Subject: Servo motor for our rental gantry robots

Hello,

We rent out gantry robots for packing and palletising. Customers run them hard, and units return dusty, splashed and knocked. We need a brushless AC servo motor with a toothed pulley on its shaft to drive the belt axes. We would take 3,000 a year.

The motor must give 8.3 N m continuously at 3,500 rpm, and 35 N m for up to 2 s. The belt lifts 25 kg, which must stay up when power is off. The belt has HTD 8M teeth and is 20 mm wide. It moves 192 mm per turn, and its middle runs 36.5 mm in front of the mounting face. It pulls on the shaft with 1,150 N standing and 1,300 N at most. Bearings should last 20,000 hours at a mean speed of half the rated one.

The machine plate takes an IEC 60072 FT130 flange: 130 mm square, spigot 110 j6 and 3.5 mm high, four M8 threads on a 130 mm circle. Older plates are tapped M6, so screws must also go in from behind. We have room for 330 mm behind the mounting face, 75 mm in front, and 115 mm from the shaft's axis to the top of the cable outlets. One fitter lifts the motor, so 16 kg at most.

Our 400 V class amplifiers give 7 A, or 33 A for 2 s. They have a 24 V brake output, a resolver input (7 V, 10 kHz) and a temperature input that needs protective separation to EN 61800-5-1. Our cables end in M23 plugs, six-pole for power and twelve-pole for signals.

It works from -20 to 40 °C and needs IP54. Our workshop must be able to replace wearing parts. We want a sound mid-priced motor, neither the cheapest nor a showpiece.

We expect you to have what any motor builder has: machining, winding and assembly, plus suppliers of plastics, forgings, electronics, sheet metal, castings, springs and surface treatment.

Regards,
Fleet engineering

The designer's answer:

**What the belt asks of the shaft**

At 192 mm a turn, an 8 mm pitch gives 24 teeth and a pitch radius of 30.6 mm. Lifting 25 kg takes 25 × 9.81 × 0.0306 = 7.5 N m, so the rated 8.3 N m has about a tenth in hand. At 35 N m the strands differ by 35 / 0.0306 = 1,144 N. The standing pull of 1,150 N only just keeps the slack strand from going loose.

A smaller motor with a gearbox is tempting. But the pulley itself must turn at 3,500 rpm, and a 3:1 reduction would put the motor at 10,500 rpm. I drive the pulley directly.

**Torque from 7 A, without a fan**

An induction motor would spend part of the 7 A on magnetising, so I use permanent magnets. The stator is 105 mm across and 105 mm long, with a 60 mm bore. Rated torque then asks for a gap shear of 8.3 / (2π × 0.030² × 0.105) = 14 kPa, which is modest enough to try without a fan. A fan behind the motor would have to fit in the 33 mm that remain of the length, and it would draw in dust.

There are six poles in 18 slots, with 36 turns of 1.25 mm wire a slot. At 7 A the wire carries 7 / 1.23 = 5.7 A/mm². I estimate 1.2 N m per ampere, so 8.4 N m at 7 A. That is a thin margin. The iron saturates at peak, where I expect about 36 N m from 33 A.

The rotor carries 30 magnets in five rows, each row turned 4° from the next to calm the cogging. At 3,500 rpm a 12 g magnet pulls outward with 0.012 × 0.027 × 367² = 44 N. Glue on a 22 mm wide sole carries that, as 44 / (22 × 20.8) is 0.1 MPa and a structural glue holds over 1 MPa even when warm, and a glass bandage backs it up. Between the bandage at 59 mm and the bore at 60 mm lies a 0.5 mm gap.

**Bearings under a hanging belt**

The belt pulls 63.8 mm in front of the front bearing's middle, and the bearings stand 216.7 mm apart. The front one takes 1,150 × 280.5 / 216.7 = 1,490 N. A single-row 6205, at about 14 kN, would last under 10,000 h at 1,750 rpm. I take the double-row 3205 with 22 kN. With 150 N of spring thrust its equivalent load is 1,490 + 0.78 × 150 = 1,607 N, and its life is (22,000 / 1,607)³ million turns, or about 24,400 h.

The rear 6204 floats against a wave spring with 2 mm of travel from its free length. If both bearings were fixed, the aluminium housing would grow about 0.2 mm more than the shaft over 80 K, and load them.

The shaft is C45. Its highest nominal stress is where the front key seat begins. There 1,300 N × 27.5 mm on a section modulus of about 540 mm³ gives 66 MPa in bending. With 29 MPa of shear from 35 N m that makes 83 MPa, before any notch effect. Between the bearings it bows about 0.03 mm, which the air gap can spare.

**Getting the pulley onto a thin shaft end**

The front bearing and seal go on from the front, so the shaft end must be thinner than 24 mm. I make it 19 × 40 mm. The pulley is 37.5 mm long and begins 23 mm in front of the mounting face, so only 23 mm of it would sit on the shaft. Bored to 19 mm, it would overhang. A steel sleeve, 30 mm across and 59 mm long, carries its whole length. A centre screw pulls the sleeve against the shaft's shoulder. Two keys pass the torque. If a set screw alone held the pulley along the sleeve and loosened, the pulley could walk off and drop the load. So it stands between a collar on the sleeve, 36 mm across, and a circlip in front. The set screw only keeps it from rattling in the 0.3 mm of play between them.

**Where the brake goes, and what that costs**

A permanent-magnet brake of 12 N m holds the 7.5 N m load 1.6 times over. At the rear it would stand beside the resolver with its stray field, or block the way to it. I screw it to the hub of the front flange, straight behind the front bearing. Shims set its gap to 0.3 mm.

The price is that the power leads must pass a turning armature. A moulded guard makes a trough for them and a tube round the armature. It also carries the winding's connector, so the wired receptacle can be changed without cutting leads. A second connector, on the flange, frees the brake's leads when the rotor comes out.

**Body and ends**

The housing has one section along its whole 245 mm, so it is extruded in 6063, with fins and bolt passages in the profile. It holds about 0.96 litres of metal, or 2.6 kg. In cast iron it would weigh 6.9 kg and take the motor from 12.5 to 16.8 kg, over the limit.

The stator is 0.2 mm larger than its seat. At 200 °C the bore grows by 105 × 180 × 23e-6 = 0.43 mm and the stack slides in. A dowel guides it.

The flange and rear shield are gravity die castings in A356. At 3,000 a year a metal mould pays, while milling them from solid wastes most of the block. They need draft, round feet and machined seats. Four long tie bolts clamp housing and ends together. In the corners, hollows in the housing let an M6 screw head and its key reach the flange from behind.

The stator takes 630,000 sheets a year, which calls for a progressive die. The rotor's cores are sintered, so their magnet channels and locating pips come out of the press. The insulating sheets at the stator's ends are glass-epoxy of a grade for 155 °C, which suits the class F winding. PET is usually rated for only about 130 °C.

**Leads and sealing**

A straight M23 plug and its cable bend won't fit in the 54.5 mm between the housing and the height limit. I buy angled receptacles that swivel on a foot and are then locked. Phases, earth and brake use the front one. Resolver and temperature sensor reach the rear one through a small connection board. The sensor sits in a polyimide sheath, closed at one end, which parts it from the winding.

O-rings seal both registers and both receptacles, and a lip seal closes the shaft. The tie bolts and brake screws pass the enclosure, so they get bonded seals.

**Assembly and service**

The dowel goes into the housing, then the warm housing takes the stator, and the guard follows. The receptacles go on while both ends are open. The rotor, already carrying brake, front bearing and flange, enters from the front on a guide, because the magnets pull hard. Shield and tie bolts close the body. The resolver is set and clamped from behind, then come board, cover and pulley.

**Check against the brief**

- 8.3 N m continuous at 3,500 rpm: to be tested in a heat run. The estimate is only about 1% above. That 0.1 N m is 37 W at this speed, and the drag of iron, bearings and seal, which it leaves out, probably takes more. These losses must be worked out before release, and the stack lengthened or the turns raised if the torque falls short.
- 35 N m for 2 s: to be tested.
- Holding 25 kg: met for a standing load, 12 against 7.5 N m. Catching a moving load when power fails is missed as yet, as the brake alone is too weak: its spare 4.5 N m slows 25 kg by only 4.5 / 0.0306 / 25 = 5.9 m/s², which from half speed, 5.6 m/s, takes 2.7 m. Before release it must be settled with the buyer that the amplifier slows the axis first, on the energy that the load feeds back, and that the stop button cuts the brake's current and then the bridge after a fixed delay, even if the axis still moves. The wiring notes ask for this, but the cabinet is the buyer's. The catch is then to be tested. The brake is a holding brake and must not be used for routine stops.
- Bearing life of 20,000 h: met by calculation, 24,400 h at half speed under the standing pull. The life of grease and seal is to be tested.
- Belt: met, 24 teeth, middle at 36.5 mm. The shaft's fatigue under 1,300 N and 35 N m, with the notches at its key seat and circlip groove, is to be tested.
- Flange: met in its sizes, with M8 threads or M6 screws from behind. The spigot has the limits of j6, +0.013 and -0.009 mm, as js6 may fall 0.002 mm below them.
- Room: met, 297 mm behind over the cover screws, 65 mm in front, 101 mm up. The front outlet opens forward over the flange, so a taller machine plate would stop its plug unless the elbow is swivelled aside.
- Mass: 12.5 kg estimated, perhaps 14 kg when all pieces are added up. Both are below 16 kg; to be weighed.
- Amplifier and M23 plugs: met in voltage, rated current and pole counts. The power contacts are rated 28 A, so 33 A for 2 s is to be tested. The brake's 24 V and the resolver's 7 V at 10 kHz match the amplifier. Whether its brake output gives 0.75 A, and its temperature input reads a KTY 83-110, is still to be asked of the buyer.
- Protective separation, IP54, and -20 to 40 °C: to be tested.
- Knocks: missed at the plugs, whose receptacles are screwed down too weakly.
- Workshop repair: met. Pulley and resolver come off from outside. Bearings and brake need the rotor drawn on a guide, the shims chosen anew, and the resolver set again.
- Price: not costed. Extrusions and sintered cores are outside the trades that the brief lists, so suppliers for both must be found.

One weak spot remains. The receptacle screws are M2.5 with 3.5 mm of thread in aluminium, so a hard knock on a plug may tear them out. That would bare 400 V leads, so before release the feet need thicker screws in deeper threads, worked out for such a knock, and may have to grow. The wall under the rear receptacle is only 7.5 mm thick, and the threads must not break through it. The model still has the M2.5 screws.

design.py (build123d, millimetres) builds the pieces and their assembly, and ends with product, the parts list, where each made piece names the folder of its shop programs. Its other words: bodies: what moves as one, the first standing still; joins: how the copies of a body hold; joints: a tree, each at 0 in the pose drawn; flexible: thin and springy; cables: drawn only; order: each copy with the way it comes from, and how far; show: about six seconds of the product at work; stands: false if it is held, hung or bolted down; mounted: what a wall, door or bench holds; set: formed after fitting; part_of: the larger machine; in_place: wound, tied or threaded where it sits; carries: the load of its use; yearly: how many are made in a year; spec: the ratings, loads, sizes and flows of such a product; drives: what moves each axis; tools: tool points with their payload; tolerances: datums, sizes and fits that matter, by piece. Part 1 of 3:

FILE: design.py
"""Brushless AC servo motor, 130 mm flange, with resolver, holding brake and a timing pulley.

Round pieces are built about their own Z axis, which points along the shaft toward the pulley.
Angles about the shaft count from +y toward +z."""

import math

from build123d import *


# ---- Frame ----
FRAME = 130
AXIS_HEIGHT = FRAME / 2
DRAFT = 1.5
SLOPE = math.tan(math.radians(DRAFT))
LEAD_IN = 0.5
SLIP = 0.04                      # play of a register or sliding seat, taken off the shaft
SHRINK_FIT = 0.05
K_FIT = 0.01                     # the middle of a k6 seat
CLEARANCE = {2.5: 2.7, 3: 3.4, 4: 4.5, 6: 6.6}
TIE_RADIUS, TIE_ANGLE, TIE_THREAD = 62.5, 56, 6
TIE_LENGTH, TIE_SHANK, TIE_THREAD_LENGTH, TIE_SOCKET = 270, 5.3, 24, 3.3
TIE_SEAL, BRAKE_SEAL, BONDED_SEAL = (6.7, 11), (4.5, 7), 1      # bonded seals under the screws that pass the enclosure
REGISTER_D, REGISTER_LENGTH, REGISTER_BORE = 106, 8, 96
RING_BORE, RING_CORD = 102, 2    # O-ring on each register
RING_GROOVE_D, RING_GROOVE_WIDTH, RING_GROOVE_AT = 102.9, 2.8, 2.2

# ---- Front flange: IEC 60072 FT130, spigot 110 j6, four M8 on a circle of 130 ----
FLANGE_LENGTH, EAR_THICKNESS, FLANGE_CORNER_D, FLANGE_CORNER_R = 21, 10, 161, 4
SPIGOT_D, SPIGOT_HEIGHT = 110, 3.5
SPIGOT_FIT = [-0.009, 0.013]      # j6
MOUNT_CIRCLE, MOUNT_THREAD = 130, 8
MOUNT_SPOT_D, MOUNT_SEAT = 11, -9.5      # behind each ear, a seat for the head of an M6 screw after ISO 4762
RECESS_D, RECESS_FLOOR, CONE_FOOT_D, CONE_TOP_D, CONE_TOP = 62, -5.5, 53, 29, -1
NOTCH_WALL, NOTCH_MOUTH, NOTCH_FLARE, NOTCH_R, FLOOR_R = 41, 37.5, 9, 6, 1.5
POCKET_LENGTH, POCKET_HEIGHT, POCKET_DEPTH, POCKET_R, POCKET_AT = 7, 12.5, 4, 2, -10.5
BRAKE_SCREW, BRAKE_SCREW_LENGTH, BRAKE_SCREW_SEAT, BRAKE_SCREW_ANGLE = 4, 40, -9, 30
COUNTERBORE_D, PRY_NOTCH_ANGLE = 7.5, 90
FRONT_HUB_D, FRONT_HUB_END, FLANGE_FLOOR, CAST_R = 73, -40, -5, 2
RIB_WIDTH, RIB_ANGLE, RIB_TOP = 9, 60, -20      # three ribs; the first takes the earth screw, the last the brake's socket
EARTH_RADIUS, EARTH_SCREW, EARTH_SCREW_LENGTH, EARTH_DEPTH = 42.5, 4, 8, 9
LUG_BORE, LUG_D, LUG_THICKNESS, LUG_HEIGHT, LOCK_WASHER_D, LOCK_WASHER_THICKNESS = 4.3, 8.6, 0.8, 6, 8, 0.5
SHAFT_HOLE_D = 25
SEAL_BORE, SEAL_D, SEAL_WIDTH, SEAL_AT, SEAL_FIT = 24, 35, 7, -5.5, 0.2      # seat after DIN 3760; the land under the lips is hardened and plunge ground
FRONT_BEARING, FRONT_BEARING_AT, FRONT_SHOULDER_D = (25, 52, 20.6), -17, 45      # 3205

# ---- Housing ----
HOUSING_LENGTH, HOUSING_BORE = 245, 103
HOUSING_END = -FLANGE_LENGTH - HOUSING_LENGTH
FIN_TIP, FIN_PITCH, FIN_THICKNESS, FIN_R = 63, 9, 3.2, 1
GROOVE_DEPTHS, GROOVE_R = (6, 7, 9, 6), 2
SLIT_AT, SLIT_WIDTH, SLIT_DEPTH = 38, 1.6, 3
LIP_TIP, LIP_TOP, LIP_WIDTH = 62, 42.5, 5
HOLLOW_WALL, HOLLOW_R = 40.5, 5.5      # passes the head of an M6 screw and its key
TOP, LAND_HALF, GUTTER_DEPTH, RIM_INSIDE, RIM_OUTSIDE = 60.5, 21, 2.5, 37.5, 42
POWER_AT, SIGNAL_AT = -45, -241
LEAD_HOLE_D, BUSH_BORE, BUSH_LENGTH, BUSH_COLLAR_D, BUSH_COLLAR, BUSH_PLAY = 17, 15, 12, 18.5, 1, 0.1      # a bush lines each lead hole; the plugs pass it
PLATE_LENGTH, PLATE_WIDTH, PLATE_THICKNESS, PLATE_R, PLATE_AT = 71, 29, 0.5, 1, -149
DOWEL_D, DOWEL_LENGTH, DOWEL_SUNK, DOWEL_PLAY, DOWEL_PLACE = 4, 10, 0.1, 0.3, -178      # goes in first and guides the stator's groove into the warmed housing; under the plate

# ---- Rear shield; its z counts from the housing's end ----
SHIELD_LENGTH, SHIELD_FLAT, SHIELD_CORNER_R = 21, 42, 5
SHIELD_WALL, SHIELD_FLOOR = 7, -5
REAR_HUB_D, REAR_HUB_END = 60, 30
REAR_BEARING, REAR_BEARING_AT = (20, 47, 14), 15      # 6204
SPRING_D, SPRING_BORE, SPRING_FITTED, SPRING_FREE, SHIELD_LIP_D = 46, 38, 3, 5, 37
RESOLVER_D, RESOLVER_GAP_D, RESOLVER_BORE, RESOLVER_LENGTH, RESOLVER_AT = 52.4, 33, 12, 22, 9      # size 21, whose case is 2.062 in across
RESOLVER_HUB_D, RESOLVER_PROUD = 70, 0.5      # the clamp ring springs over this gap, its screws set to 0.3 N m
RESOLVER_END = RESOLVER_AT - RESOLVER_LENGTH
RESOLVER_HUB_END = RESOLVER_END + RESOLVER_PROUD
CLAMP_BORE, CLAMP_D, CLAMP_THICKNESS, CLAMP_CIRCLE, CLAMP_ANGLE = 47, 71, 2, 61, 60
SMALL_SCREW, SMALL_SCREW_LENGTH, SMALL_DEPTH = 3, 8, 7.5
TIE_PAD_D, TIE_PAD_TOP, TIE_SPOT_D, TIE_SEAT = 17, -10, 12, -9
WAY_RADIUS, WAY_LENGTH, WAY_WIDTH, GROMMET_WALL, GROMMET_LIP = 41, 16, 7.5, 1, 1.5      # two slots whose grommets pass an 8-way JST GH plug
COVER_INSET, COVER_THICKNESS, GASKET_THICKNESS, GASKET_SQUEEZED, SPACER_D = 3, 4, 2, 1.6, 7      # a spacer at each screw sets the squeeze
COVER_CIRCLE, COVER_BOSS_D, COVER_SCREW, COVER_SCREW_LENGTH, COVER_DEPTH = 132, 12, 4, 12, 10
BOARD_WIDTH, BOARD_LENGTH, BOARD_THICKNESS, BOARD_R, BOARD_RADIUS = 20, 38, 1.6, 1, 46.5
POST_D, POST_TOP, POST_PITCH, BOARD_HOLE_D = 7, -11, 12, 3.2

# ---- Stator: 18 slots, 6 poles ----
STATOR_D, STATOR_BORE, STACK_LENGTH, STACK_AT, SHEET = 105, 60, 105, -102, 0.5
LAMINATIONS = round(STACK_LENGTH / SHEET)
STACK_END = STACK_AT - STACK_LENGTH
STATOR_FIT, BLANK_BAND, DOWEL_NOTCH = 0.2, 0.052, 2.4      # shrunk in with the housing at 200 C; the loosest fit carries torque and heat up to a housing of 125 C
SLOTS, TOOTH_WIDTH, SLOT_OPENING, SLOT_NECK, SLOT_START, SLOT_END, SLOT_CORNER = 18, 5.6, 2.4, 31, 32.4, 46, 1.8
INSULATOR_D, INSULATOR_THICKNESS, SLOT_PLAY = 100, 1, 0.15
HEAD_BORE, HEAD_D, HEAD_GAP, HEAD_LENGTH, HEAD_R = 63, 98, 3, 24, 5
SENSOR_SIZE, SENSOR_RADIUS, SENSOR_ANGLE = (10, 4, 2.5), 40, 230
SHEATH_WALL, SHEATH_MOUTH = 0.6, 10      # the sensor's sheath parts it from the winding, and runs on over its lead

# ---- Rotor ----
POLES, MAGNET_ROWS, MAGNET_WIDTH, MAGNET_D, MAGNET_PLAY = 6, 5, 22, 58.2, 0.2
ROW_LENGTH = STACK_LENGTH / MAGNET_ROWS
ROW_SKEW = 360 / SLOTS / MAGNET_ROWS      # the rows are stepped over one slot pitch, which leaves a cogging of 1% of the rated torque
CORE_D, CORE_FLATS, CORE_BORE = 56.4, 50, 32
PIP_D, PIP_HEIGHT, PIP_RADIUS, PIP_PLAY, PIP_TAPER, PIP_HOLE_D = 4, 1.5, 21.5, 0.2, 15, 5      # two pips of each core lie in dimples of the next and set that step
BANDAGE_D = 59
BALANCE_D, BALANCE_THICKNESS = 58, 4

# ---- Brake: permanent-magnet holding brake ----
BRAKE_D, BRAKE_BODY, BRAKE_BORE, BRAKE_GAP, BRAKE_SPIGOT_PLAY, BRAKE_THREAD_DEPTH = 76, 26, 45, 0.3, 0.1, 10
BRAKE_HUB_D, BRAKE_NOSE_D, BRAKE_SEAT_D, BRAKE_END = 44, 35, 30, -74
# A pack of shims after DIN 988 lies on each side of the front bearing. The rear one is chosen from 0.7 to 1.3, in steps of 0.05, from the measured flange, bearing
# and brake, and sets the brake's gap to 0.3 +-0.05 with the shaft pushed forward; the front one then fills the room up to the circlip.
SHIM = (25, 35, 1)

# ---- Lead guard and the plugs of winding and brake ----
GUARD_WALL, GUARD_PLAY, GUARD_DRAFT, GUARD_FLOOR, GUARD_BORE, GUARD_GAP = 1.6, 0.2, 1, -61, 78.5, 1      # its tube ends this gap short of the winding head
GUARD_D, GUARD_NOTCH_FLARE, GUARD_BOSS_D, GUARD_BOSS_HEIGHT, GUARD_PILOT_D = 102.4, 5, 6, 7, 2.5
GUARD_GATE_FLAT = 52      # a flat on the rim keeps the gate's mark off the housing
TAPPING_SCREW, TAPPING_LENGTH = 2.9, 9.5
SOCKET_SIZE, SOCKET_DEPTH, SOCKET_EAR, SOCKET_EAR_SIZE, SOCKET_PLAY = (6.4, 14.2, 20), 9.5, (-1.3, 11), (5.6, 2), 0.3
PLUG_SIZE, PLUG_PITCH, PLUG_PLAY, PLUG_KEY = (4.6, 12.6, 20), 4.2, 0.2, 1.5
LATCH_WIDTH, LATCH_THICKNESS, LATCH_BARB, LATCH_REACH = 3, 0.9, 0.5, 3
PHASE_SOCKET_RADIUS, PHASE_SOCKET_ANGLE, BRAKE_SOCKET_RADIUS = 44.8, 165, 42

# ---- Shaft: end 19 k6 x 40 after DIN 748, centre thread M6 after DIN 332 ----
END_D, END_LENGTH, SHOULDER_AT = 19, 40, 6
SHAFT_TIP = SHOULDER_AT + END_LENGTH
CENTRE_THREAD, CENTRE_DEPTH, CENTRE_SCREW_LENGTH = 6, 16, 20
SEAL_LAND_END, COLLAR_D, NECK_D = -13, 36, 26
CIRCLIP_GROOVE_D, CIRCLIP_GROOVE_WIDTH, CIRCLIP_D, CIRCLIP_THICKNESS = 23.9, 1.3, 30, 1.2      # DIN 471
TAIL_THREAD, TAIL_PITCH, TAIL_LENGTH, TAIL_RELIEF_D, TAIL_RELIEF = 10, 1, 8.5, 8.5, 2
NUT_FLATS, NUT_HEIGHT = 16, 8.4
# Parallel keys after DIN 6885 A: width, height, length, depth in the shaft, depth in the hub; and where their middles lie
END_KEY, END_KEY_AT = (6, 6, 28, 3.5, 2.8), 23
HUB_KEY, BRAKE_KEY_AT, PULLEY_KEY_AT = (8, 7, 22, 4, 3.3), -58, 42
KEY_SEAT_FIT, KEY_SEAT_OFF, KEYWAY_FLANK = [-0.03, 0], 0.03, 0.011      # a milled seat's width, within N9, and how far it may lie aside; how far each flank of a broached keyway may stray

# ---- Pulley: HTD 24-8M-20 on a sleeve ----
SLEEVE_D, SLEEVE_LENGTH, SLEEVE_WEB, SLEEVE_MOUTH_D, RUN_OUT_D, SLEEVE_COLLAR_D = 30, 59, 6, 12, 7, 36
SLEEVE_DEPTH = END_LENGTH + 1
SLEEVE_KEYWAY = 35
TEETH, TOOTH_PITCH, PITCH_LINE = 24, 8, 0.686
PULLEY_D = round(TEETH * TOOTH_PITCH / math.pi - 2 * PITCH_LINE, 2)
TOOTH_DEPTH, TOOTH_ROOT_R, TOOTH_FLANK, TOOTH_TIP_R = 3.5, 2.7, 8, 0.8
PULLEY_AT, TOOTH_LENGTH, HUB_D, HUB_END, HUB_CHAMFER = 25.5, 22, 45, 35, 1
GUIDE_D, GUIDE_SEAT_D, GUIDE_PLAY, GUIDE_THICKNESS, GUIDE_FLAT_D, GUIDE_FLARE = 66, 50, 0.1, 1.5, 57, 14
STAKE_D, STAKE_HEIGHT = 51.5, 1
SET_SCREW, SET_SCREW_LENGTH, SET_SCREW_AT = 5, 6, 29.5
SHAFT_ANGLE, PULLEY_TURN = 116, 180
# The pulley stands between the sleeve's collar and a circlip after DIN 471
STOP_GROOVE_D, STOP_GROOVE_WIDTH, STOP_CLIP_D, STOP_CLIP_THICKNESS, STOP_PLAY = 28.6, 1.6, 35, 1.5, 0.2
STOP_AT = PULLEY_AT + HUB_END + STOP_PLAY

# ---- Receptacles: M23 x 1, angled; the wired elbow is pushed on a square foot that is screwed down first ----
FOOT_SIZE, FOOT_CORNER_D, FOOT_HEIGHT, FOOT_SEAT, FOOT_CIRCLE, FOOT_BORE = 25, 33, 5, 2.5, 28, 15
FOOT_SCREW, FOOT_SCREW_LENGTH, FOOT_THREAD_DEPTH, FOOT_SEAT_D = 2.5, 6, 4.5, 6.4      # in blind holes; the heads show at the corners
FOOT_RING_BORE, FOOT_RING_CORD, FOOT_RING_DEPTH, FOOT_NECK = 19, 1.5, 1.15, 15
NECK_RING_BORE, NECK_RING_CORD, NECK_RING_ROOT_D, NECK_RING_WIDTH, NECK_RING_AT = 17, 1, 17.4, 1.4, 12.5
LOCK_SCREW, LOCK_SCREW_LENGTH, LOCK_AT, LOCK_ANGLE, LOCK_ROOT_D = 3, 3, 8.5, 135, 17.8      # bears in a groove of the neck and keeps the elbow on and set
COLUMN_D, COLUMN_FLATS, COLUMN_BORE, COLUMN_TOP, CAP_HEIGHT = 25, 23.4, 19, 39.5, 1.2
HOOD_LENGTH, HOOD_WIDTH, HOOD_HEIGHT, SIGNAL_SWIVEL = 14.5, 13, 5, -9
CAP_SEAM, CAP_SEAM_AT, CATCH_SIZE, CATCH_AT = 0.3, 38.6, (2, 1, 1.8), 12      # the cap's seam, and the pocket of its catch on each side
CODING_WIDTH, CODING_HEIGHT, CODING_SHORT = 2, 1.2, 1      # the lug in the mouth that lets the plug in one way only
BARREL_HEIGHT, BARREL_D, BARREL_LENGTH, MOUTH_D = 27, 24.5, 35, 21.5
BARREL_RING_AT, BARREL_RING_BORE, BARREL_RING_CORD, BARREL_COLLAR_END = 16.2, 20.5, 2, 20
M23, M23_TURNS = 23, 7
INSERT_AT, INSERT_LENGTH, PIN_AT, PIN_LENGTH = 15, 8, 13, 20
POWER_PIN_D, POWER_PIN_RINGS, EARTH_LEAD = 2, [(5.8, 5, 54)], 1.5      # radius, count, first angle; the earth pin stands in the middle and mates first
SIGNAL_PIN_D, SIGNAL_PIN_RINGS = 1, [(6.5, 9, 90), (2.5, 3, 30)]

UP = (Align.CENTER, Align.CENTER, Align.MIN)
DOWN = (Align.CENTER, Align.CENTER, Align.MAX)


# ---- Sketches and patterns that several pieces share ----

def polar(radius, angle):
    return radius * math.cos(math.radians(angle)), radius * math.sin(math.radians(angle))


def ring_of(radius, count, first):
    return [polar(radius, first + 360 * k / count) for k in range(count)]


TIES = ring_of(TIE_RADIUS, 4, TIE_ANGLE)
PORTS = TIES + [(-x, y) for x, y in TIES]      # the extrusion is symmetric: four of its eight ports stay empty
MOUNT_HOLES = ring_of(MOUNT_CIRCLE / 2, 4, 45)
BRAKE_HOLES = ring_of(RECESS_D / 2, 3, BRAKE_SCREW_ANGLE)
PRY_NOTCH = polar(RECESS_D / 2, PRY_NOTCH_ANGLE)
EARTH_HOLE = polar(EARTH_RADIUS, RIB_ANGLE)
COVER_HOLES = ring_of(COVER_CIRCLE / 2, 4, 45)
CLAMP_HOLES = ring_of(CLAMP_CIRCLE / 2, 3, CLAMP_ANGLE)
WAYS = ring_of(WAY_RADIUS, 2, 90)
POSTS = [(BOARD_RADIUS, side * POST_PITCH / 2) for side in (1, -1)]
FOOT_HOLES = ring_of(FOOT_CIRCLE / 2, 4, 0)
POWER_PINS = [(*spot, 0) for ring in POWER_PIN_RINGS for spot in ring_of(*ring)] + [(0, 0, EARTH_LEAD)]
SIGNAL_PINS = [(*spot, 0) for ring in SIGNAL_PIN_RINGS for spot in ring_of(*ring)]
SOCKET_RIB = RIB_ANGLE + 240
BRAKE_SOCKET_ANGLE = SOCKET_RIB + math.degrees(math.atan2(SOCKET_EAR[1], BRAKE_SOCKET_RADIUS + SOCKET_EAR[0]))
SOCKET_HOLE = polar(math.hypot(SOCKET_EAR[1], BRAKE_SOCKET_RADIUS + SOCKET_EAR[0]), SOCKET_RIB)


def outline(corners, plane=Plane.XY):
    """A polygon through (x, y) or (x, y, corner radius)."""
    with BuildSketch(plane) as sketch:
        with BuildLine():
            FilletPolyline(*[corner[:2] for corner in corners], radius=[corner[2] if corner[2:] else 0 for corner in corners], close=True)
        make_face()
    return sketch.sketch


def half_section(corners):
    """The (radius, z) section of a round piece."""
    return outline(corners, Plane.XZ)


def all_round(quarter):
    """The whole of an outline that is symmetric about both axes."""
    half = quarter + [(-x, y, *r) for x, y, *r in reversed(quarter)]
    return half + [(-x, -y, *r) for x, y, *r in half]


def lean(depth):
    return abs(depth) * SLOPE


def tube(bore, diameter, length, edge=0):
    """The section of a ring from z = 0 to length, its four edges chamfered by edge."""
    inner, outer = bore / 2, diameter / 2
    if not edge:
        return half_section([(inner, 0), (outer, 0), (outer, length), (inner, length)])
    return half_section([(inner + edge, 0), (outer - edge, 0), (outer, edge), (outer, length - edge),
                         (outer - edge, length), (inner + edge, length), (inner, length - edge), (inner, edge)])


def register(face, way):
    """The outside of a register with its O-ring groove, from the face that it stands on to its tip."""
    outer, root = (REGISTER_D - SLIP) / 2, RING_GROOVE_D / 2
    steps = [(outer, 0), (outer, RING_GROOVE_AT), (root, RING_GROOVE_AT), (root, RING_GROOVE_AT + RING_GROOVE_WIDTH),
             (outer, RING_GROOVE_AT + RING_GROOVE_WIDTH), (outer, REGISTER_LENGTH - LEAD_IN), (outer - LEAD_IN, REGISTER_LENGTH)]
    return [(r, face + way * z) for r, z in steps]


def keyseat(key, diameter, at):
    """The floor of a key's seat on the +x side of a shaft."""
    width, _, length, depth, _ = key
    with BuildSketch(Plane.YZ.offset(diameter / 2 - depth)) as sketch:
        with Locations((0, at)):
            SlotOverall(length, width, rotation=90)
    return sketch.sketch


def keyway(key, diameter, side=1):
    """The section of a hub's keyway."""
    width, reach = key[0], side * (diameter / 2 + key[4])
    return outline([(0, -width / 2), (reach, -width / 2), (reach, width / 2), (0, width / 2)])


# ---- Housing ----

def housing_corners():
    """The outside of the extrusion: fins on both sides, a hollow at each corner, a land between two gutters on top and below."""
    quarter = []
    for k, depth in enumerate(GROOVE_DEPTHS):
        low, high = k * FIN_PITCH + FIN_THICKNESS / 2, (k + 1) * FIN_PITCH - FIN_THICKNESS / 2
        quarter += [(FIN_TIP, low, FIN_R), (FIN_TIP - depth, low, GROOVE_R), (FIN_TIP - depth, high, GROOVE_R), (FIN_TIP, high, FIN_R)]
    slit_top, small, gutter = SLIT_AT + SLIT_WIDTH, FIN_R / 2, TOP - GUTTER_DEPTH
    quarter += [(FIN_TIP, SLIT_AT, FIN_R), (FIN_TIP - SLIT_DEPTH, SLIT_AT, small), (FIN_TIP - SLIT_DEPTH, slit_top, small),
                (LIP_TIP, slit_top, small), (LIP_TIP, LIP_TOP, GROOVE_R), (LIP_TIP - LIP_WIDTH, LIP_TOP, GROOVE_R),
                (LIP_TIP - LIP_WIDTH - 3, HOLLOW_WALL, GROOVE_R), (HOLLOW_WALL, HOLLOW_WALL, HOLLOW_R),
                (HOLLOW_WALL, gutter - 2, GROOVE_R), (RIM_OUTSIDE, gutter, FIN_R), (RIM_OUTSIDE, TOP, FIN_R), (RIM_INSIDE, TOP, FIN_R),
                (RIM_INSIDE - 1, gutter, FIN_R), (LAND_HALF + 1, gutter, FIN_R), (LAND_HALF, TOP, GROOVE_R)]
    return all_round(quarter)


# The bore from the front face at z = 0 back: register with the seat of the guard's rim, stator's shoulder, stator's seat, a free run, register
STATOR_SHOULDER = STACK_AT + FLANGE_LENGTH
STATOR_SEAT_END = STACK_END + FLANGE_LENGTH
REGISTER_DEPTH = REGISTER_LENGTH + GUARD_PLAY + GUARD_WALL
FRONT_BORE = [(REGISTER_D / 2 + LEAD_IN, 0), (REGISTER_D / 2, -1.5), (REGISTER_D / 2, -REGISTER_DEPTH), (HOUSING_BORE / 2, -REGISTER_DEPTH)]
REAR_BORE = [(REGISTER_D / 2 + LEAD_IN, -HOUSING_LENGTH), (REGISTER_D / 2, 1.5 - HOUSING_LENGTH), (REGISTER_D / 2, STATOR_SEAT_END - 3),
             (STATOR_D / 2, STATOR_SEAT_END - 1), (STATOR_D / 2, STATOR_SHOULDER), (HOUSING_BORE / 2, STATOR_SHOULDER)]
RECEPTACLES, DOWEL_AT = [at + FLANGE_LENGTH for at in (POWER_AT, SIGNAL_AT)], DOWEL_PLACE + FLANGE_LENGTH


def make_housing():
    with BuildPart() as housing:
        extrude(outline(housing_corners()), HOUSING_LENGTH, dir=(0, 0, -1))
        revolve(half_section([(0, 0), *FRONT_BORE, *reversed(REAR_BORE), (0, -HOUSING_LENGTH)]), Axis.Z, mode=Mode.SUBTRACT)
        with Locations(*PORTS):
            Cylinder(CLEARANCE[TIE_THREAD] / 2, HOUSING_LENGTH, align=DOWN, mode=Mode.SUBTRACT)
        with Locations(*[Plane((0, TOP, at), x_dir=(1, 0, 0), z_dir=(0, 1, 0)) for at in RECEPTACLES]):
            CounterBoreHole(LEAD_HOLE_D / 2, BUSH_COLLAR_D / 2, BUSH_COLLAR, TOP / 2)
            with Locations(*FOOT_HOLES):
                Hole(FOOT_SCREW / 2, FOOT_THREAD_DEPTH)
        with Locations(Plane((0, TOP, DOWEL_AT), x_dir=(1, 0, 0), z_dir=(0, 1, 0))):
            CounterSinkHole(DOWEL_D / 2, DOWEL_D / 2 + LEAD_IN, TOP / 2, 90)
    return housing.part


def make_rating_plate():
    with BuildPart() as plate:
        with BuildSketch():
            RectangleRounded(PLATE_LENGTH, PLATE_WIDTH, PLATE_R)
        extrude(amount=PLATE_THICKNESS)
    return plate.part


# ---- Front flange; z = 0 is the mounting face ----

def flange_outline():
    with BuildSketch() as sketch:
        Rectangle(FRAME, FRAME)
        Circle(FLANGE_CORNER_D / 2, mode=Mode.INTERSECT)
        fillet(sketch.vertices(), FLANGE_CORNER_R)
    return sketch.sketch


def flange_body(length):
    """The cast outside: four ears, and behind them a cross that leaves room for the mounting screws."""
    edge, far = FRAME / 2, FRAME
    notch = [(NOTCH_WALL, NOTCH_WALL, NOTCH_R), (edge - NOTCH_FLARE, NOTCH_WALL, NOTCH_R), (edge + NOTCH_FLARE, 2 * NOTCH_MOUTH - NOTCH_WALL), (far, far),
             (2 * NOTCH_MOUTH - NOTCH_WALL, edge + NOTCH_FLARE), (NOTCH_WALL, edge - NOTCH_FLARE, NOTCH_R)]
    with BuildPart() as room:
        extrude(outline(notch, Plane.XY.offset(-length)), length - EAR_THICKNESS, dir=(0, 0, 1), taper=DRAFT)
        fillet(room.edges().group_by(Axis.Z)[-1], FLOOR_R)
    with BuildPart() as body:
        extrude(flange_outline(), length, dir=(0, 0, -1), taper=DRAFT)
        with PolarLocations(0, 4):
            add(room.part, mode=Mode.SUBTRACT)
    return body.part


def flange_room():
    """The cored ring between hub and register, less its three ribs."""
    inner, outer, mouth = FRONT_HUB_D / 2, REGISTER_BORE / 2, FRONT_HUB_END - 3
    slope = lean(mouth - FLANGE_FLOOR)
    with BuildPart() as room:
        revolve(half_section([(inner, mouth), (outer, mouth), (outer - slope, FLANGE_FLOOR), (inner + slope, FLANGE_FLOOR)]), Axis.Z)
        with BuildSketch(Plane.XY.offset(RIB_TOP)):
            with PolarLocations(EARTH_RADIUS, 3, RIB_ANGLE):
                Rectangle(2 * RIB_WIDTH, RIB_WIDTH)
        extrude(amount=-RIB_TOP, taper=-DRAFT, mode=Mode.SUBTRACT)
        fillet(room.edges().filter_by(lambda edge: edge.center().Z > RIB_TOP + 1), CAST_R)
    return room.part


def side_pocket(side):
    """The pocket in a side of the flange."""
    with BuildPart() as pocket:
        with BuildSketch(Plane((side * FRAME / 2, 0, POCKET_AT), x_dir=(0, 1, 0), z_dir=(-side, 0, 0))):
            RectangleRounded(POCKET_HEIGHT, POCKET_LENGTH, POCKET_R)
        extrude(amount=POCKET_DEPTH, taper=2 * DRAFT)
        fillet(pocket.edges().group_by(Axis.X)[0 if side > 0 else -1], FLOOR_R)
    return pocket.part


SEAL_END = SEAL_AT - SEAL_WIDTH
FLANGE_BORE = [(FRONT_BEARING[1] / 2 + LEAD_IN, FRONT_HUB_END), (FRONT_BEARING[1] / 2, FRONT_HUB_END + LEAD_IN), (FRONT_BEARING[1] / 2, FRONT_BEARING_AT),
               (FRONT_SHOULDER_D / 2, FRONT_BEARING_AT), (FRONT_SHOULDER_D / 2, SEAL_END - 1), (SEAL_D / 2 + LEAD_IN, SEAL_END - 1),
               (SEAL_D / 2, SEAL_END), (SEAL_D / 2, SEAL_AT), (SHAFT_HOLE_D / 2, SEAL_AT), (SHAFT_HOLE_D / 2, CONE_TOP)]
SPIGOT = [(SPIGOT_D / 2 - LEAD_IN, SPIGOT_HEIGHT), (SPIGOT_D / 2, SPIGOT_HEIGHT - LEAD_IN), (SPIGOT_D / 2, 0)]


def flange_recess(top):
    """The cast recess in the spigot, whose floor rises toward the shaft."""
    wall = RECESS_D / 2
    return half_section([(0, top), (wall + lean(top), top), (wall - lean(RECESS_FLOOR), RECESS_FLOOR, CAST_R), (CONE_FOOT_D / 2, RECESS_FLOOR, 2 * CAST_R),
                         (CONE_TOP_D / 2, CONE_TOP), (0, CONE_TOP)])


def make_front_flange():
    register_end, hub = -FLANGE_LENGTH - REGISTER_LENGTH, FRONT_HUB_D / 2 + 2
    with BuildPart() as flange:
        add(flange_body(FLANGE_LENGTH))
        revolve(half_section([(0, SPIGOT_HEIGHT), *SPIGOT, (0, 0)]), Axis.Z)
        revolve(half_section([(0, -FLANGE_LENGTH), *register(-FLANGE_LENGTH, -1), (hub, register_end), (hub, FRONT_HUB_END), (0, FRONT_HUB_END)]), Axis.Z)
        add([flange_room(), side_pocket(1), side_pocket(-1)], mode=Mode.SUBTRACT)
        revolve(flange_recess(SPIGOT_HEIGHT), Axis.Z, mode=Mode.SUBTRACT)
        revolve(half_section([(0, FRONT_HUB_END), *FLANGE_BORE, (0, CONE_TOP)]), Axis.Z, mode=Mode.SUBTRACT)
        with Locations(*MOUNT_HOLES):
            CounterSinkHole(MOUNT_THREAD / 2, MOUNT_THREAD / 2 + LEAD_IN, FLANGE_LENGTH, 90)
        with Locations(*[(x, y, MOUNT_SEAT) for x, y in MOUNT_HOLES]):
            Cylinder(MOUNT_SPOT_D / 2, FLANGE_LENGTH, align=DOWN, mode=Mode.SUBTRACT)
        with Locations(*TIES):
            Cylinder(TIE_THREAD / 2, FLANGE_LENGTH, align=DOWN, mode=Mode.SUBTRACT)
        with Locations(*[(x, y, SPIGOT_HEIGHT) for x, y in BRAKE_HOLES]):
            CounterBoreHole(CLEARANCE[BRAKE_SCREW] / 2, COUNTERBORE_D / 2, SPIGOT_HEIGHT - BRAKE_SCREW_SEAT)
        with Locations((*PRY_NOTCH, RECESS_FLOOR)):
            Cylinder(COUNTERBORE_D / 2, SPIGOT_HEIGHT - RECESS_FLOOR, align=UP, mode=Mode.SUBTRACT)
        with Locations((*EARTH_HOLE, RIB_TOP)):
            Cylinder(EARTH_SCREW / 2, EARTH_DEPTH, align=UP, mode=Mode.SUBTRACT)
        with Locations((*SOCKET_HOLE, RIB_TOP)):
            Cylinder(SMALL_SCREW / 2, SMALL_DEPTH, align=UP, mode=Mode.SUBTRACT)
    return flange.part


# ---- Rear shield and what it holds ----

def octagon(inset=0):
    """The rear shield's outline, drawn in by inset."""
    half, flat = FRAME / 2 - inset, SHIELD_FLAT - inset * math.tan(math.pi / 8)
    return all_round([(half, flat, SHIELD_CORNER_R), (flat, half, SHIELD_CORNER_R)])


def shield_opening(z=-SHIELD_LENGTH, plane=Plane.XY):
    """The room in the shield at the level z: its walls, and a boss for a cover screw on each slanted one, lean in toward the floor."""
    thicker = (z + SHIELD_LENGTH) * SLOPE
    first, second = octagon(SHIELD_WALL - lean(SHIELD_LENGTH) + thicker)[:2]
    wall, half = (first[0] + first[1]) / math.sqrt(2), COVER_BOSS_D / 2 + thicker
    nose = COVER_CIRCLE / 2 - half
    slanted = [(wall, -half, CAST_R), (nose, -half, half - 1), (nose, half, half - 1), (wall, half, CAST_R)]
    return outline(all_round([first, *[((u - v) / math.sqrt(2), (u + v) / math.sqrt(2), r) for u, v, r in slanted], second]), plane)


def boss(diameter, top):
    """A cast boss on the shield's floor, with draft and a round foot."""
    foot = diameter / 2 + lean(top - SHIELD_FLOOR)
    with BuildPart() as part:
        revolve(half_section([(0, top), (diameter / 2, top), (foot, SHIELD_FLOOR, CAST_R), (foot + CAST_R + 0.1, SHIELD_FLOOR), (foot + CAST_R + 0.1, 0), (0, 0)]), Axis.Z)
    return part.part


def shield_room(stock=0):
    """The cored room behind the shield's wall, less the resolver's hub, the pads of the tie screws and the board's posts."""
    mouth = -SHIELD_LENGTH - stock
    with BuildPart() as room:
        loft([shield_opening(z, Plane.XY.offset(z)) for z in (mouth, SHIELD_FLOOR)], ruled=True)
        fillet(room.edges().group_by(Axis.Z)[-1], CAST_R - 0.5)
        for spots, diameter, top in (([(0, 0)], RESOLVER_HUB_D, RESOLVER_HUB_END - stock), (TIES, TIE_PAD_D, TIE_PAD_TOP), (POSTS, POST_D, POST_TOP - stock)):
            with Locations(*spots):
                add(boss(diameter, top), mode=Mode.SUBTRACT)
    return room.part


def shield_front_room():
    """The cored ring between the bearing's hub and the register."""
    inner, outer, mouth = REAR_HUB_D / 2, REGISTER_BORE / 2, REAR_HUB_END + 3
    return half_section([(inner, mouth), (inner + lean(mouth), 0, CAST_R), (outer - lean(mouth), 0, CAST_R), (outer, mouth)])


SPRING_SEAT = REAR_BEARING_AT - SPRING_FITTED
SHIELD_BORE = [(REAR_BEARING[1] / 2 + LEAD_IN, REAR_HUB_END), (REAR_BEARING[1] / 2, REAR_HUB_END - LEAD_IN), (REAR_BEARING[1] / 2, SPRING_SEAT),
               (SHIELD_LIP_D / 2, SPRING_SEAT), (SHIELD_LIP_D / 2, RESOLVER_AT)]
RESOLVER_SEAT = [(RESOLVER_D / 2 + LEAD_IN, RESOLVER_HUB_END), (RESOLVER_D / 2, RESOLVER_HUB_END + LEAD_IN), (RESOLVER_D / 2, RESOLVER_AT)]


def make_rear_shield():
    hub = REAR_HUB_D / 2 + 2
    with BuildPart() as shield:
        extrude(outline(octagon()), SHIELD_LENGTH, dir=(0, 0, -1), taper=DRAFT)
        revolve(half_section([(0, 0), *register(0, 1), (hub, REGISTER_LENGTH), (hub, REAR_HUB_END), (0, REAR_HUB_END)]), Axis.Z)
        revolve(shield_front_room(), Axis.Z, mode=Mode.SUBTRACT)
        add(shield_room(), mode=Mode.SUBTRACT)
        revolve(half_section([(0, REAR_HUB_END), *SHIELD_BORE, *reversed(RESOLVER_SEAT), (0, RESOLVER_HUB_END)]), Axis.Z, mode=Mode.SUBTRACT)
        for spots, diameter, start, depth in ((TIES, TIE_SPOT_D, TIE_PAD_TOP, TIE_SEAT - TIE_PAD_TOP), (TIES, CLEARANCE[TIE_THREAD], TIE_SEAT, -TIE_SEAT),
                                              (COVER_HOLES, COVER_SCREW, -SHIELD_LENGTH, COVER_DEPTH),
                                              (CLAMP_HOLES, SMALL_SCREW, RESOLVER_HUB_END, SMALL_DEPTH), (POSTS, SMALL_SCREW, POST_TOP, SMALL_DEPTH)):
            with Locations(*[(x, y, start) for x, y in spots]):
                Cylinder(diameter / 2, depth, align=UP, mode=Mode.SUBTRACT)
        with BuildSketch(Plane.XY.offset(SHIELD_FLOOR - CAST_R)):
            with Locations(*WAYS):
                SlotOverall(WAY_LENGTH, WAY_WIDTH)
        extrude(amount=2 * CAST_R - SHIELD_FLOOR, mode=Mode.SUBTRACT)
    return shield.part


def make_rear_cover():
    with BuildPart() as cover:
        extrude(outline(octagon(COVER_INSET)), COVER_THICKNESS, dir=(0, 0, 1))
        with Locations(*COVER_HOLES):
            Hole(CLEARANCE[COVER_SCREW] / 2)
    return cover.part


def make_cover_gasket():
    with BuildPart() as gasket:
        extrude(outline(octagon(COVER_INSET)), GASKET_THICKNESS, dir=(0, 0, 1))
        extrude(shield_opening(), GASKET_THICKNESS, dir=(0, 0, 1), mode=Mode.SUBTRACT)
        with Locations(*COVER_HOLES):
            Hole(SPACER_D / 2)
    return gasket.part


def make_resolver_clamp():
    with BuildPart() as clamp:
        revolve(tube(CLAMP_BORE, CLAMP_D, CLAMP_THICKNESS), Axis.Z)
        with Locations(*CLAMP_HOLES):
            Hole(CLEARANCE[SMALL_SCREW] / 2)
    return clamp.part


def make_feedback_board():
    with BuildPart() as board:
        with BuildSketch():
            RectangleRounded(BOARD_WIDTH, BOARD_LENGTH, BOARD_R)
            with GridLocations(0, POST_PITCH, 1, 2):
                Circle(BOARD_HOLE_D / 2, mode=Mode.SUBTRACT)
        extrude(amount=BOARD_THICKNESS)
    return board.part


# ---- Stator ----

def slot_width(radius):
    """Half the width of a slot between teeth with parallel flanks."""
    half_pitch = math.pi / SLOTS
    return radius * math.tan(half_pitch) - TOOTH_WIDTH / 2 / math.cos(half_pitch)


def slot_corners(start):
    """One slot along +x, with its neck drawn from the radius start."""
    side = [(start, SLOT_OPENING / 2), (SLOT_NECK, SLOT_OPENING / 2), (SLOT_START, slot_width(SLOT_START)),
            (SLOT_END - SLOT_CORNER, slot_width(SLOT_END - SLOT_CORNER)), (SLOT_END, slot_width(SLOT_END) - SLOT_CORNER)]
    return [(x, -y) for x, y in side] + side[::-1]


def slotted_disc(diameter):
    with BuildSketch() as sketch:
        Circle(diameter / 2)
        Circle(STATOR_BORE / 2, mode=Mode.SUBTRACT)
        with PolarLocations(0, SLOTS):
            add(outline(slot_corners(STATOR_BORE / 2 - 1)), mode=Mode.SUBTRACT)
    return sketch.sketch


def dowel_notch():
    """The notch behind the top tooth; in the stack it makes a groove for the dowel."""
    half, floor, beyond = (DOWEL_D + DOWEL_PLAY) / 2, STATOR_D / 2 - DOWEL_NOTCH, STATOR_D / 2 + LEAD_IN
    return outline([(-half, floor), (half, floor), (half, beyond), (-half, beyond)])


def make_stator_lamination():
    with BuildPart() as lamination:
        extrude(slotted_disc(STATOR_D + STATOR_FIT), SHEET)
        extrude(dowel_notch(), SHEET, dir=(0, 0, 1), mode=Mode.SUBTRACT)
    return lamination.part


def make_end_insulator():
    with BuildPart() as insulator:
        extrude(slotted_disc(INSULATOR_D), INSULATOR_THICKNESS)
    return insulator.part


def make_stator_winding():
    """The coil sides in their lined slots and the two laced heads; z = 0 is the stack's rear face."""
    # 36 turns of 1.25 mm wire a slot, 108 a phase, which give 1.2 N m an ampere with warm, skewed magnets; wires and slot liners are drawn as one solid
    with BuildPart() as winding:
        with BuildSketch(Plane.XY.offset(-HEAD_LENGTH / 2)):
            with PolarLocations(0, SLOTS):
                add(outline(slot_corners(SLOT_NECK)[2:-2]))
            offset(amount=-SLOT_PLAY, kind=Kind.INTERSECTION)
        extrude(amount=STACK_LENGTH + HEAD_LENGTH)
        for low, high in ((-HEAD_LENGTH, -HEAD_GAP), (STACK_LENGTH + HEAD_GAP, STACK_LENGTH + HEAD_LENGTH)):
            revolve(half_section([(HEAD_BORE / 2, low, HEAD_R), (HEAD_D / 2, low, HEAD_R), (HEAD_D / 2, high, HEAD_R), (HEAD_BORE / 2, high, HEAD_R)]), Axis.Z)
    return winding.part


def make_temperature_sensor():
    with BuildPart() as sensor:
        Box(*SENSOR_SIZE)
    return sensor.part


SHEATH_HEIGHT = SENSOR_SIZE[2] + 2 * SHEATH_WALL


def make_sensor_sheath():
    """Closed at one end, and open toward +x well past the sensor, which lies at the origin."""
    length, width, height = SENSOR_SIZE
    with BuildPart() as sheath:
        with Locations(((SHEATH_MOUTH - SHEATH_WALL) / 2, 0, 0)):
            Box(length + SHEATH_MOUTH + SHEATH_WALL, width + 2 * SHEATH_WALL, SHEATH_HEIGHT)
        fillet(sheath.edges().filter_by(Axis.X), SHEATH_WALL)
        with Locations((SHEATH_MOUTH / 2, 0, 0)):
            Box(length + SHEATH_MOUTH, width, height, mode=Mode.SUBTRACT)
    return sheath.part


# ---- Lead guard; z = 0 is the flange's mounting face ----

HEAD_FACE = STACK_AT + HEAD_LENGTH
GUARD_RIM, GUARD_BACK = -FLANGE_LENGTH - REGISTER_DEPTH, GUARD_FLOOR - GUARD_WALL
GUARD_SLOPE = math.tan(math.radians(GUARD_DRAFT))
GUARD_FOOT = GUARD_D / 2 - (GUARD_RIM - GUARD_BACK) * GUARD_SLOPE
GUARD_INSIDE = [(GUARD_D / 2 - GUARD_WALL, GUARD_RIM + GUARD_WALL), (GUARD_FOOT - GUARD_WALL, GUARD_FLOOR, GUARD_WALL / 4)]
PHASE_SOCKET = Rot(0, 0, PHASE_SOCKET_ANGLE) * Pos(PHASE_SOCKET_RADIUS, 0, GUARD_BACK - SOCKET_EAR_SIZE[1])
GUARD_SCREW = tuple((PHASE_SOCKET * Pos(*SOCKET_EAR)).position)[:2]


def guard_notch(reach):
    """The notch in the skirt in which the lead bush stands and keeps the guard from turning."""
    half, top = LEAD_HOLE_D / 2 + GUARD_PLAY, GUARD_RIM + 2 * GUARD_WALL
    foot = Vector(*polar(half, -GUARD_NOTCH_FLARE)) + Vector(0, POWER_AT)
    mouth = Vector(foot.X + (top - foot.Y) * math.tan(math.radians(GUARD_NOTCH_FLARE)), top)
    with BuildPart() as notch:
        with BuildSketch(Plane.XZ.offset(-GUARD_BORE / 2)):
            with BuildLine():
                ThreePointArc(foot, (0, POWER_AT - half), (-foot.X, foot.Y))
                Polyline((-foot.X, foot.Y), (-mouth.X, top), mouth, foot)
            make_face()
        extrude(amount=reach - GUARD_BORE / 2, dir=(0, 1, 0))
    return notch.part


def guard_openings():
    """The window of the phase socket, and the pilot hole of its screw."""
    with BuildPart() as openings:
        with Locations(PHASE_SOCKET * Pos(0, 0, SOCKET_EAR_SIZE[1])):
            Box(SOCKET_SIZE[0] + SOCKET_PLAY, SOCKET_SIZE[1] + SOCKET_PLAY, 2 * GUARD_WALL, align=UP)
        with Locations((*GUARD_SCREW, GUARD_BACK)):
            Cone(GUARD_PILOT_D / 2 - 0.05, GUARD_PILOT_D / 2 + 0.05, GUARD_WALL + GUARD_BOSS_HEIGHT, align=UP)
    return openings.part


def make_lead_guard():
    """A trough for the power leads round the brake's magnet, and a tube that shuts the armature off from them. Its rim lies between the housing's shoulder and the flange."""
    rim, bore, end = REGISTER_D / 2 - GUARD_PLAY, GUARD_BORE / 2, HEAD_FACE + GUARD_GAP
    taper = (GUARD_FLOOR - end) * GUARD_SLOPE / 1.5
    with BuildPart() as guard:
        revolve(half_section([*GUARD_INSIDE, (bore, GUARD_FLOOR), (bore + taper, end), (bore + GUARD_WALL + 0.2 - taper, end), (bore + GUARD_WALL + 0.2, GUARD_BACK, GUARD_WALL / 4),
                              (GUARD_FOOT, GUARD_BACK, GUARD_WALL), (GUARD_D / 2, GUARD_RIM), (rim, GUARD_RIM), (rim, GUARD_RIM + GUARD_WALL)]), Axis.Z)
        with Locations((*GUARD_SCREW, GUARD_FLOOR)):
            Cone(GUARD_BOSS_D / 2, GUARD_BOSS_D / 2 - lean(GUARD_BOSS_HEIGHT), GUARD_BOSS_HEIGHT, align=UP)
        add([guard_notch(REGISTER_D), guard_openings()], mode=Mode.SUBTRACT)
        split(bisect_by=Plane.XZ.offset(GUARD_GATE_FLAT), keep=Keep.BOTTOM)
    return guard.part


# ---- Shaft and rotor ----

ROTOR_AT = STACK_AT + BALANCE_THICKNESS
ROTOR_END = STACK_END - BALANCE_THICKNESS
FRONT_BEARING_END = FRONT_BEARING_AT - FRONT_BEARING[2]
BRAKE_NOSE, CIRCLIP_AT = FRONT_BEARING_END - SHIM[2], FRONT_BEARING_AT + SHIM[2]
BRAKE_SEAT_START = BRAKE_NOSE - LEAD_IN
BRAKE_SPIGOT = FRONT_BEARING_END - FRONT_HUB_END - BRAKE_SPIGOT_PLAY
REAR_SHOULDER = HOUSING_END + REAR_BEARING_AT + REAR_BEARING[2]
RESOLVER_SHOULDER = HOUSING_END + RESOLVER_AT
TAIL_START = HOUSING_END + RESOLVER_END + TAIL_RELIEF + 0.5
SHAFT_END = HOUSING_END + RESOLVER_END - TAIL_LENGTH
# Steps from each end toward the collar: diameter, z where it begins, z of the shoulder where it ends
FRONT_STEPS = [(END_D + K_FIT, SHAFT_TIP, SHOULDER_AT), (SEAL_BORE, SHOULDER_AT, SEAL_LAND_END), (FRONT_BEARING[0] + K_FIT, SEAL_LAND_END, BRAKE_SEAT_START),
               (BRAKE_SEAT_D - SLIP, BRAKE_SEAT_START, BRAKE_END), (COLLAR_D, BRAKE_END, BRAKE_END - 5)]
REAR_STEPS = [(TAIL_THREAD, SHAFT_END, TAIL_START), (RESOLVER_BORE - SLIP / 2, TAIL_START, RESOLVER_SHOULDER), (REAR_BEARING[0] + K_FIT, RESOLVER_SHOULDER, REAR_SHOULDER),
              (NECK_D, REAR_SHOULDER, ROTOR_END - 1), (CORE_BORE + SHRINK_FIT, ROTOR_END - 1, ROTOR_AT), (COLLAR_D, ROTOR_AT, BRAKE_END - 5)]


def stepped(steps, stock=lambda diameter: 0):
    """The (radius, z) profile of shaft steps, each with a lead-in; a step that is no higher than its lead-in is all lead-in."""
    profile = []
    for diameter, start, end in steps:
        foot, top, way = diameter / 2 - LEAD_IN, diameter / 2 + stock(diameter), math.copysign(1, end - start)
        if profile and foot < profile[-1][0] + 0.1:
            profile[-1] = (profile[-1][0], start + way * (profile[-1][0] - foot))
        else:
            profile.append((foot, start))
        profile += [(top, start + way * (top - foot)), (top, end)]
    return profile


def make_shaft():
    with BuildPart() as shaft:
        revolve(half_section([(0, SHAFT_TIP), *stepped(FRONT_STEPS)[:-1], *reversed(stepped(REAR_STEPS)[:-1]), (0, SHAFT_END)]), Axis.Z)
        for root, width, at in ((CIRCLIP_GROOVE_D, CIRCLIP_GROOVE_WIDTH, CIRCLIP_AT), (TAIL_RELIEF_D, TAIL_RELIEF, TAIL_START - TAIL_RELIEF)):
            revolve(Pos(0, 0, at) * tube(root, COLLAR_D, width), Axis.Z, mode=Mode.SUBTRACT)
        extrude(keyseat(END_KEY, END_D, END_KEY_AT), END_D, mode=Mode.SUBTRACT)
        extrude(keyseat(HUB_KEY, BRAKE_SEAT_D, BRAKE_KEY_AT), END_D, mode=Mode.SUBTRACT)
        with Locations((0, 0, SHAFT_TIP)):
            CounterSinkHole(CENTRE_THREAD / 2, CENTRE_THREAD / 2 + 1, CENTRE_DEPTH, 60)
    return shaft.part


def core_section():
    """A disc with a shallow channel for each magnet, whose flanks hold it on the middle of its pole."""
    with BuildSketch() as sketch:
        Circle(CORE_D / 2)
        with PolarLocations(CORE_FLATS / 2, POLES, 90):
            Rectangle(CORE_D, MAGNET_WIDTH + MAGNET_PLAY, align=(Align.MIN, Align.CENTER), mode=Mode.SUBTRACT)
    return sketch.sketch


def pip(play=0):
    with BuildPart() as cone:
        radius, height = (PIP_D + play) / 2, PIP_HEIGHT + play
        Cone(radius, radius - height * math.tan(math.radians(PIP_TAPER)), height, align=UP)
    return cone.part


PIPS, DIMPLES = ring_of(PIP_RADIUS, 2, 0), ring_of(PIP_RADIUS, 2, ROW_SKEW)


def make_rotor_core():
    """The carrier of one row of magnets; its pips point forward."""
    with BuildPart() as core:
        extrude(core_section(), ROW_LENGTH)
        Hole(CORE_BORE / 2)
        chamfer([edge for edge in core.edges().filter_by(GeomType.CIRCLE) if edge.is_closed], LEAD_IN)
        with Locations(*[(x, y, ROW_LENGTH) for x, y in PIPS]):
            add(pip())
        with Locations(*DIMPLES):
            add(pip(PIP_PLAY), mode=Mode.SUBTRACT)
    return core.part


def make_magnet():
    """A loaf with a flat sole, as it lies in the core's +y channel."""
    with BuildPart() as magnet:
        with BuildSketch(Plane.XY.offset(MAGNET_PLAY / 2)):
            with Locations((0, CORE_FLATS / 2)):
                Rectangle(MAGNET_WIDTH, MAGNET_D, align=(Align.CENTER, Align.MIN))
            Circle(MAGNET_D / 2, mode=Mode.INTERSECT)
        extrude(amount=ROW_LENGTH - MAGNET_PLAY)
    return magnet.part


def make_ring(bore, diameter, length, edge=0):
    with BuildPart() as ring:
        revolve(tube(bore, diameter, length, edge), Axis.Z)
    return ring.part


def make_balancing_ring():
    with BuildPart() as ring:
        revolve(tube(CORE_BORE, BALANCE_D, BALANCE_THICKNESS, LEAD_IN), Axis.Z)
        with Locations(*PIPS):
            Hole(PIP_HOLE_D / 2)
    return ring.part


# ---- Pulley ----

SLEEVE_STOP = PULLEY_AT - GUIDE_THICKNESS - STAKE_HEIGHT - SHOULDER_AT      # the front of the collar
SLEEVE_OUTSIDE = [(SLEEVE_COLLAR_D / 2 - LEAD_IN, 0), (SLEEVE_COLLAR_D / 2, LEAD_IN), (SLEEVE_COLLAR_D / 2, SLEEVE_STOP - LEAD_IN),
                  (SLEEVE_COLLAR_D / 2 - LEAD_IN, SLEEVE_STOP), ((SLEEVE_D - SLIP) / 2, SLEEVE_STOP), ((SLEEVE_D - SLIP) / 2, SLEEVE_LENGTH - LEAD_IN), ((SLEEVE_D - SLIP) / 2 - LEAD_IN, SLEEVE_LENGTH)]
SLEEVE_BORE = [(END_D / 2 + LEAD_IN, 0), (END_D / 2, LEAD_IN), (END_D / 2, SLEEVE_DEPTH)]
SLEEVE_SEAT = SLEEVE_DEPTH + SLEEVE_WEB
SLEEVE_MOUTH = [(SLEEVE_MOUTH_D / 2 + 1, SLEEVE_LENGTH), (SLEEVE_MOUTH_D / 2, SLEEVE_LENGTH - 1), (SLEEVE_MOUTH_D / 2, SLEEVE_SEAT)]


def make_pulley_sleeve():
    screw = CLEARANCE[CENTRE_THREAD] / 2
    with BuildPart() as sleeve:
        revolve(half_section([*SLEEVE_OUTSIDE, *SLEEVE_MOUTH, (screw, SLEEVE_SEAT), (screw, SLEEVE_DEPTH), *reversed(SLEEVE_BORE)]), Axis.Z)
        revolve(Pos(0, 0, STOP_AT - SHOULDER_AT) * tube(STOP_GROOVE_D, SLEEVE_COLLAR_D, STOP_GROOVE_WIDTH), Axis.Z, mode=Mode.SUBTRACT)
        extrude(keyway(END_KEY, END_D), SLEEVE_KEYWAY, dir=(0, 0, 1), mode=Mode.SUBTRACT)
        with Locations(Plane.YZ * Pos(0, SLEEVE_KEYWAY)):      # run-out of the keyway
            Cylinder(RUN_OUT_D / 2, SLEEVE_D, align=UP, mode=Mode.SUBTRACT)
        extrude(Rot(0, 0, 180) * keyseat(HUB_KEY, SLEEVE_D, PULLEY_KEY_AT - SHOULDER_AT), SLEEVE_D, mode=Mode.SUBTRACT)
    return sleeve.part


def pulley_teeth():
    """The toothed section: round-bottomed grooves with flanks that open a little, and rounded tips."""
    centre = Vector(PULLEY_D / 2 - TOOTH_DEPTH + TOOTH_ROOT_R, 0)
    foot = [centre + Vector(*polar(TOOTH_ROOT_R, side * (90 + TOOTH_FLANK))) for side in (1, -1)]
    mouth = [spot + Vector(*polar(TOOTH_DEPTH, side * TOOTH_FLANK)) for spot, side in zip(foot, (1, -1))]
    with BuildSketch() as groove:
        with BuildLine():
            ThreePointArc(foot[0], centre - Vector(TOOTH_ROOT_R, 0), foot[1])
            Polyline(foot[1], mouth[1], mouth[0], foot[0])
        make_face()
    with BuildSketch() as sketch:
        Circle(PULLEY_D / 2)
        with PolarLocations(0, TEETH):
            add(groove.sketch, mode=Mode.SUBTRACT)
        fillet([v for v in sketch.vertices() if abs(Vector(v).length - PULLEY_D / 2) < 1e-4], TOOTH_TIP_R)
    return sketch.sketch


GUIDE_SEAT = GUIDE_THICKNESS + STAKE_HEIGHT

def make_pulley():
    """z = 0 is the rear end of the teeth. The rims at both ends are drawn as they are rolled over the pulley flanges."""
    bore, seat, stake, hub = SLEEVE_D / 2, GUIDE_SEAT_D / 2, STAKE_D / 2, HUB_D / 2
    front = TOOTH_LENGTH + GUIDE_THICKNESS
    with BuildPart() as pulley:
        extrude(pulley_teeth(), TOOTH_LENGTH)
        revolve(half_section([(0, -GUIDE_SEAT), (stake, -GUIDE_SEAT), (stake, -GUIDE_THICKNESS), (seat, -GUIDE_THICKNESS), (seat, front), (stake, front),
                              (stake, front + STAKE_HEIGHT), (hub, front + STAKE_HEIGHT), (hub, HUB_END - HUB_CHAMFER), (hub - HUB_CHAMFER, HUB_END), (0, HUB_END)]), Axis.Z)
        revolve(half_section([(0, -GUIDE_SEAT), (bore + LEAD_IN, -GUIDE_SEAT), (bore, LEAD_IN - GUIDE_SEAT), (bore, HUB_END - LEAD_IN),
                              (bore + LEAD_IN, HUB_END), (0, HUB_END)]), Axis.Z, mode=Mode.SUBTRACT)
        extrude(keyway(HUB_KEY, SLEEVE_D), HUB_END, both=True, mode=Mode.SUBTRACT)
        with Locations(Plane.YZ * Pos(0, SET_SCREW_AT)):
            Cylinder(SET_SCREW / 2, HUB_D, align=DOWN, mode=Mode.SUBTRACT)
    return pulley.part


GUIDE_RISE = (GUIDE_D - GUIDE_FLAT_D) / 2 * math.tan(math.radians(GUIDE_FLARE))


def make_pulley_flange():
    """A dished ring that keeps the belt on; z = 0 lies on the ends of the teeth."""
    bore, flat, rim = (GUIDE_SEAT_D + GUIDE_PLAY) / 2, GUIDE_FLAT_D / 2, GUIDE_D / 2
    with BuildPart() as flange:
        revolve(half_section([(bore, 0), (flat, 0, 4 * GUIDE_THICKNESS), (rim, GUIDE_RISE), (rim, GUIDE_RISE + GUIDE_THICKNESS),
                              (flat, GUIDE_THICKNESS, 3 * GUIDE_THICKNESS), (bore, GUIDE_THICKNESS)]), Axis.Z)
    return flange.part


# ---- Bought units ----

def make_brake_magnet():
    """z = 0 seats on the flange's hub; the spigot keeps the bearing's outer ring in."""
    with BuildPart() as magnet:
        revolve(Pos(0, 0, -BRAKE_BODY) * tube(BRAKE_BORE, BRAKE_D, BRAKE_BODY), Axis.Z)
        revolve(tube(BRAKE_BORE, FRONT_BEARING[1] - SLIP, BRAKE_SPIGOT), Axis.Z)
        with Locations(*BRAKE_HOLES):
            Cylinder(BRAKE_SCREW / 2, BRAKE_THREAD_DEPTH, align=DOWN, mode=Mode.SUBTRACT)
    return magnet.part


def make_brake_armature():
    """Hub and armature disc; z = 0 lies on the shaft's collar."""
    length, disc = BRAKE_NOSE - BRAKE_END, FRONT_HUB_END - BRAKE_BODY - BRAKE_GAP - BRAKE_END
    with BuildPart() as armature:
        revolve(half_section([(BRAKE_SEAT_D / 2 + LEAD_IN, 0), (BRAKE_HUB_D / 2, 0), (BRAKE_D / 2, disc / 2), (BRAKE_D / 2, disc), (BRAKE_HUB_D / 2, disc), (BRAKE_HUB_D / 2, length - 2),
                              (BRAKE_NOSE_D / 2, length - 2), (BRAKE_NOSE_D / 2, length), (BRAKE_SEAT_D / 2, length), (BRAKE_SEAT_D / 2, LEAD_IN)]), Axis.Z)
        extrude(keyway(HUB_KEY, BRAKE_SEAT_D), length, dir=(0, 0, 1), mode=Mode.SUBTRACT)
    return armature.part


def make_shaft_seal():
    """Its closed side with the dust lip at z = 0, its PTFE lip toward the bearing."""
    shaft, case = SEAL_BORE / 2, (SEAL_D + SEAL_FIT) / 2
    with BuildPart() as seal:
        revolve(half_section([(shaft + 1, 0), (case, 0), (case, -SEAL_WIDTH), (case - 1.5, -SEAL_WIDTH), (case - 1.5, -1.5), (shaft + 2.2, -1.5),
                              (shaft + 2.2, 1 - SEAL_WIDTH), (shaft + 0.6, 1 - SEAL_WIDTH), (shaft - 0.2, 2 - SEAL_WIDTH), (shaft + 1, -2), (shaft + 1, -1.2),
                              (shaft, -0.6), (shaft, -0.3)]), Axis.Z)
    return seal.part


def make_circlip(bore, diameter, thickness):
    with BuildPart() as clip:
        with BuildSketch():
            with Locations((-0.6, 0)):
                Circle(diameter / 2)
            Circle(bore / 2, mode=Mode.SUBTRACT)
            Rectangle(diameter, 2, align=(Align.MIN, Align.CENTER), mode=Mode.SUBTRACT)
        extrude(amount=thickness)
    return clip.part


def make_key(key):
    with BuildPart() as bar:
        extrude(keyseat(key, 2 * key[3], 0), key[1])
    return bar.part
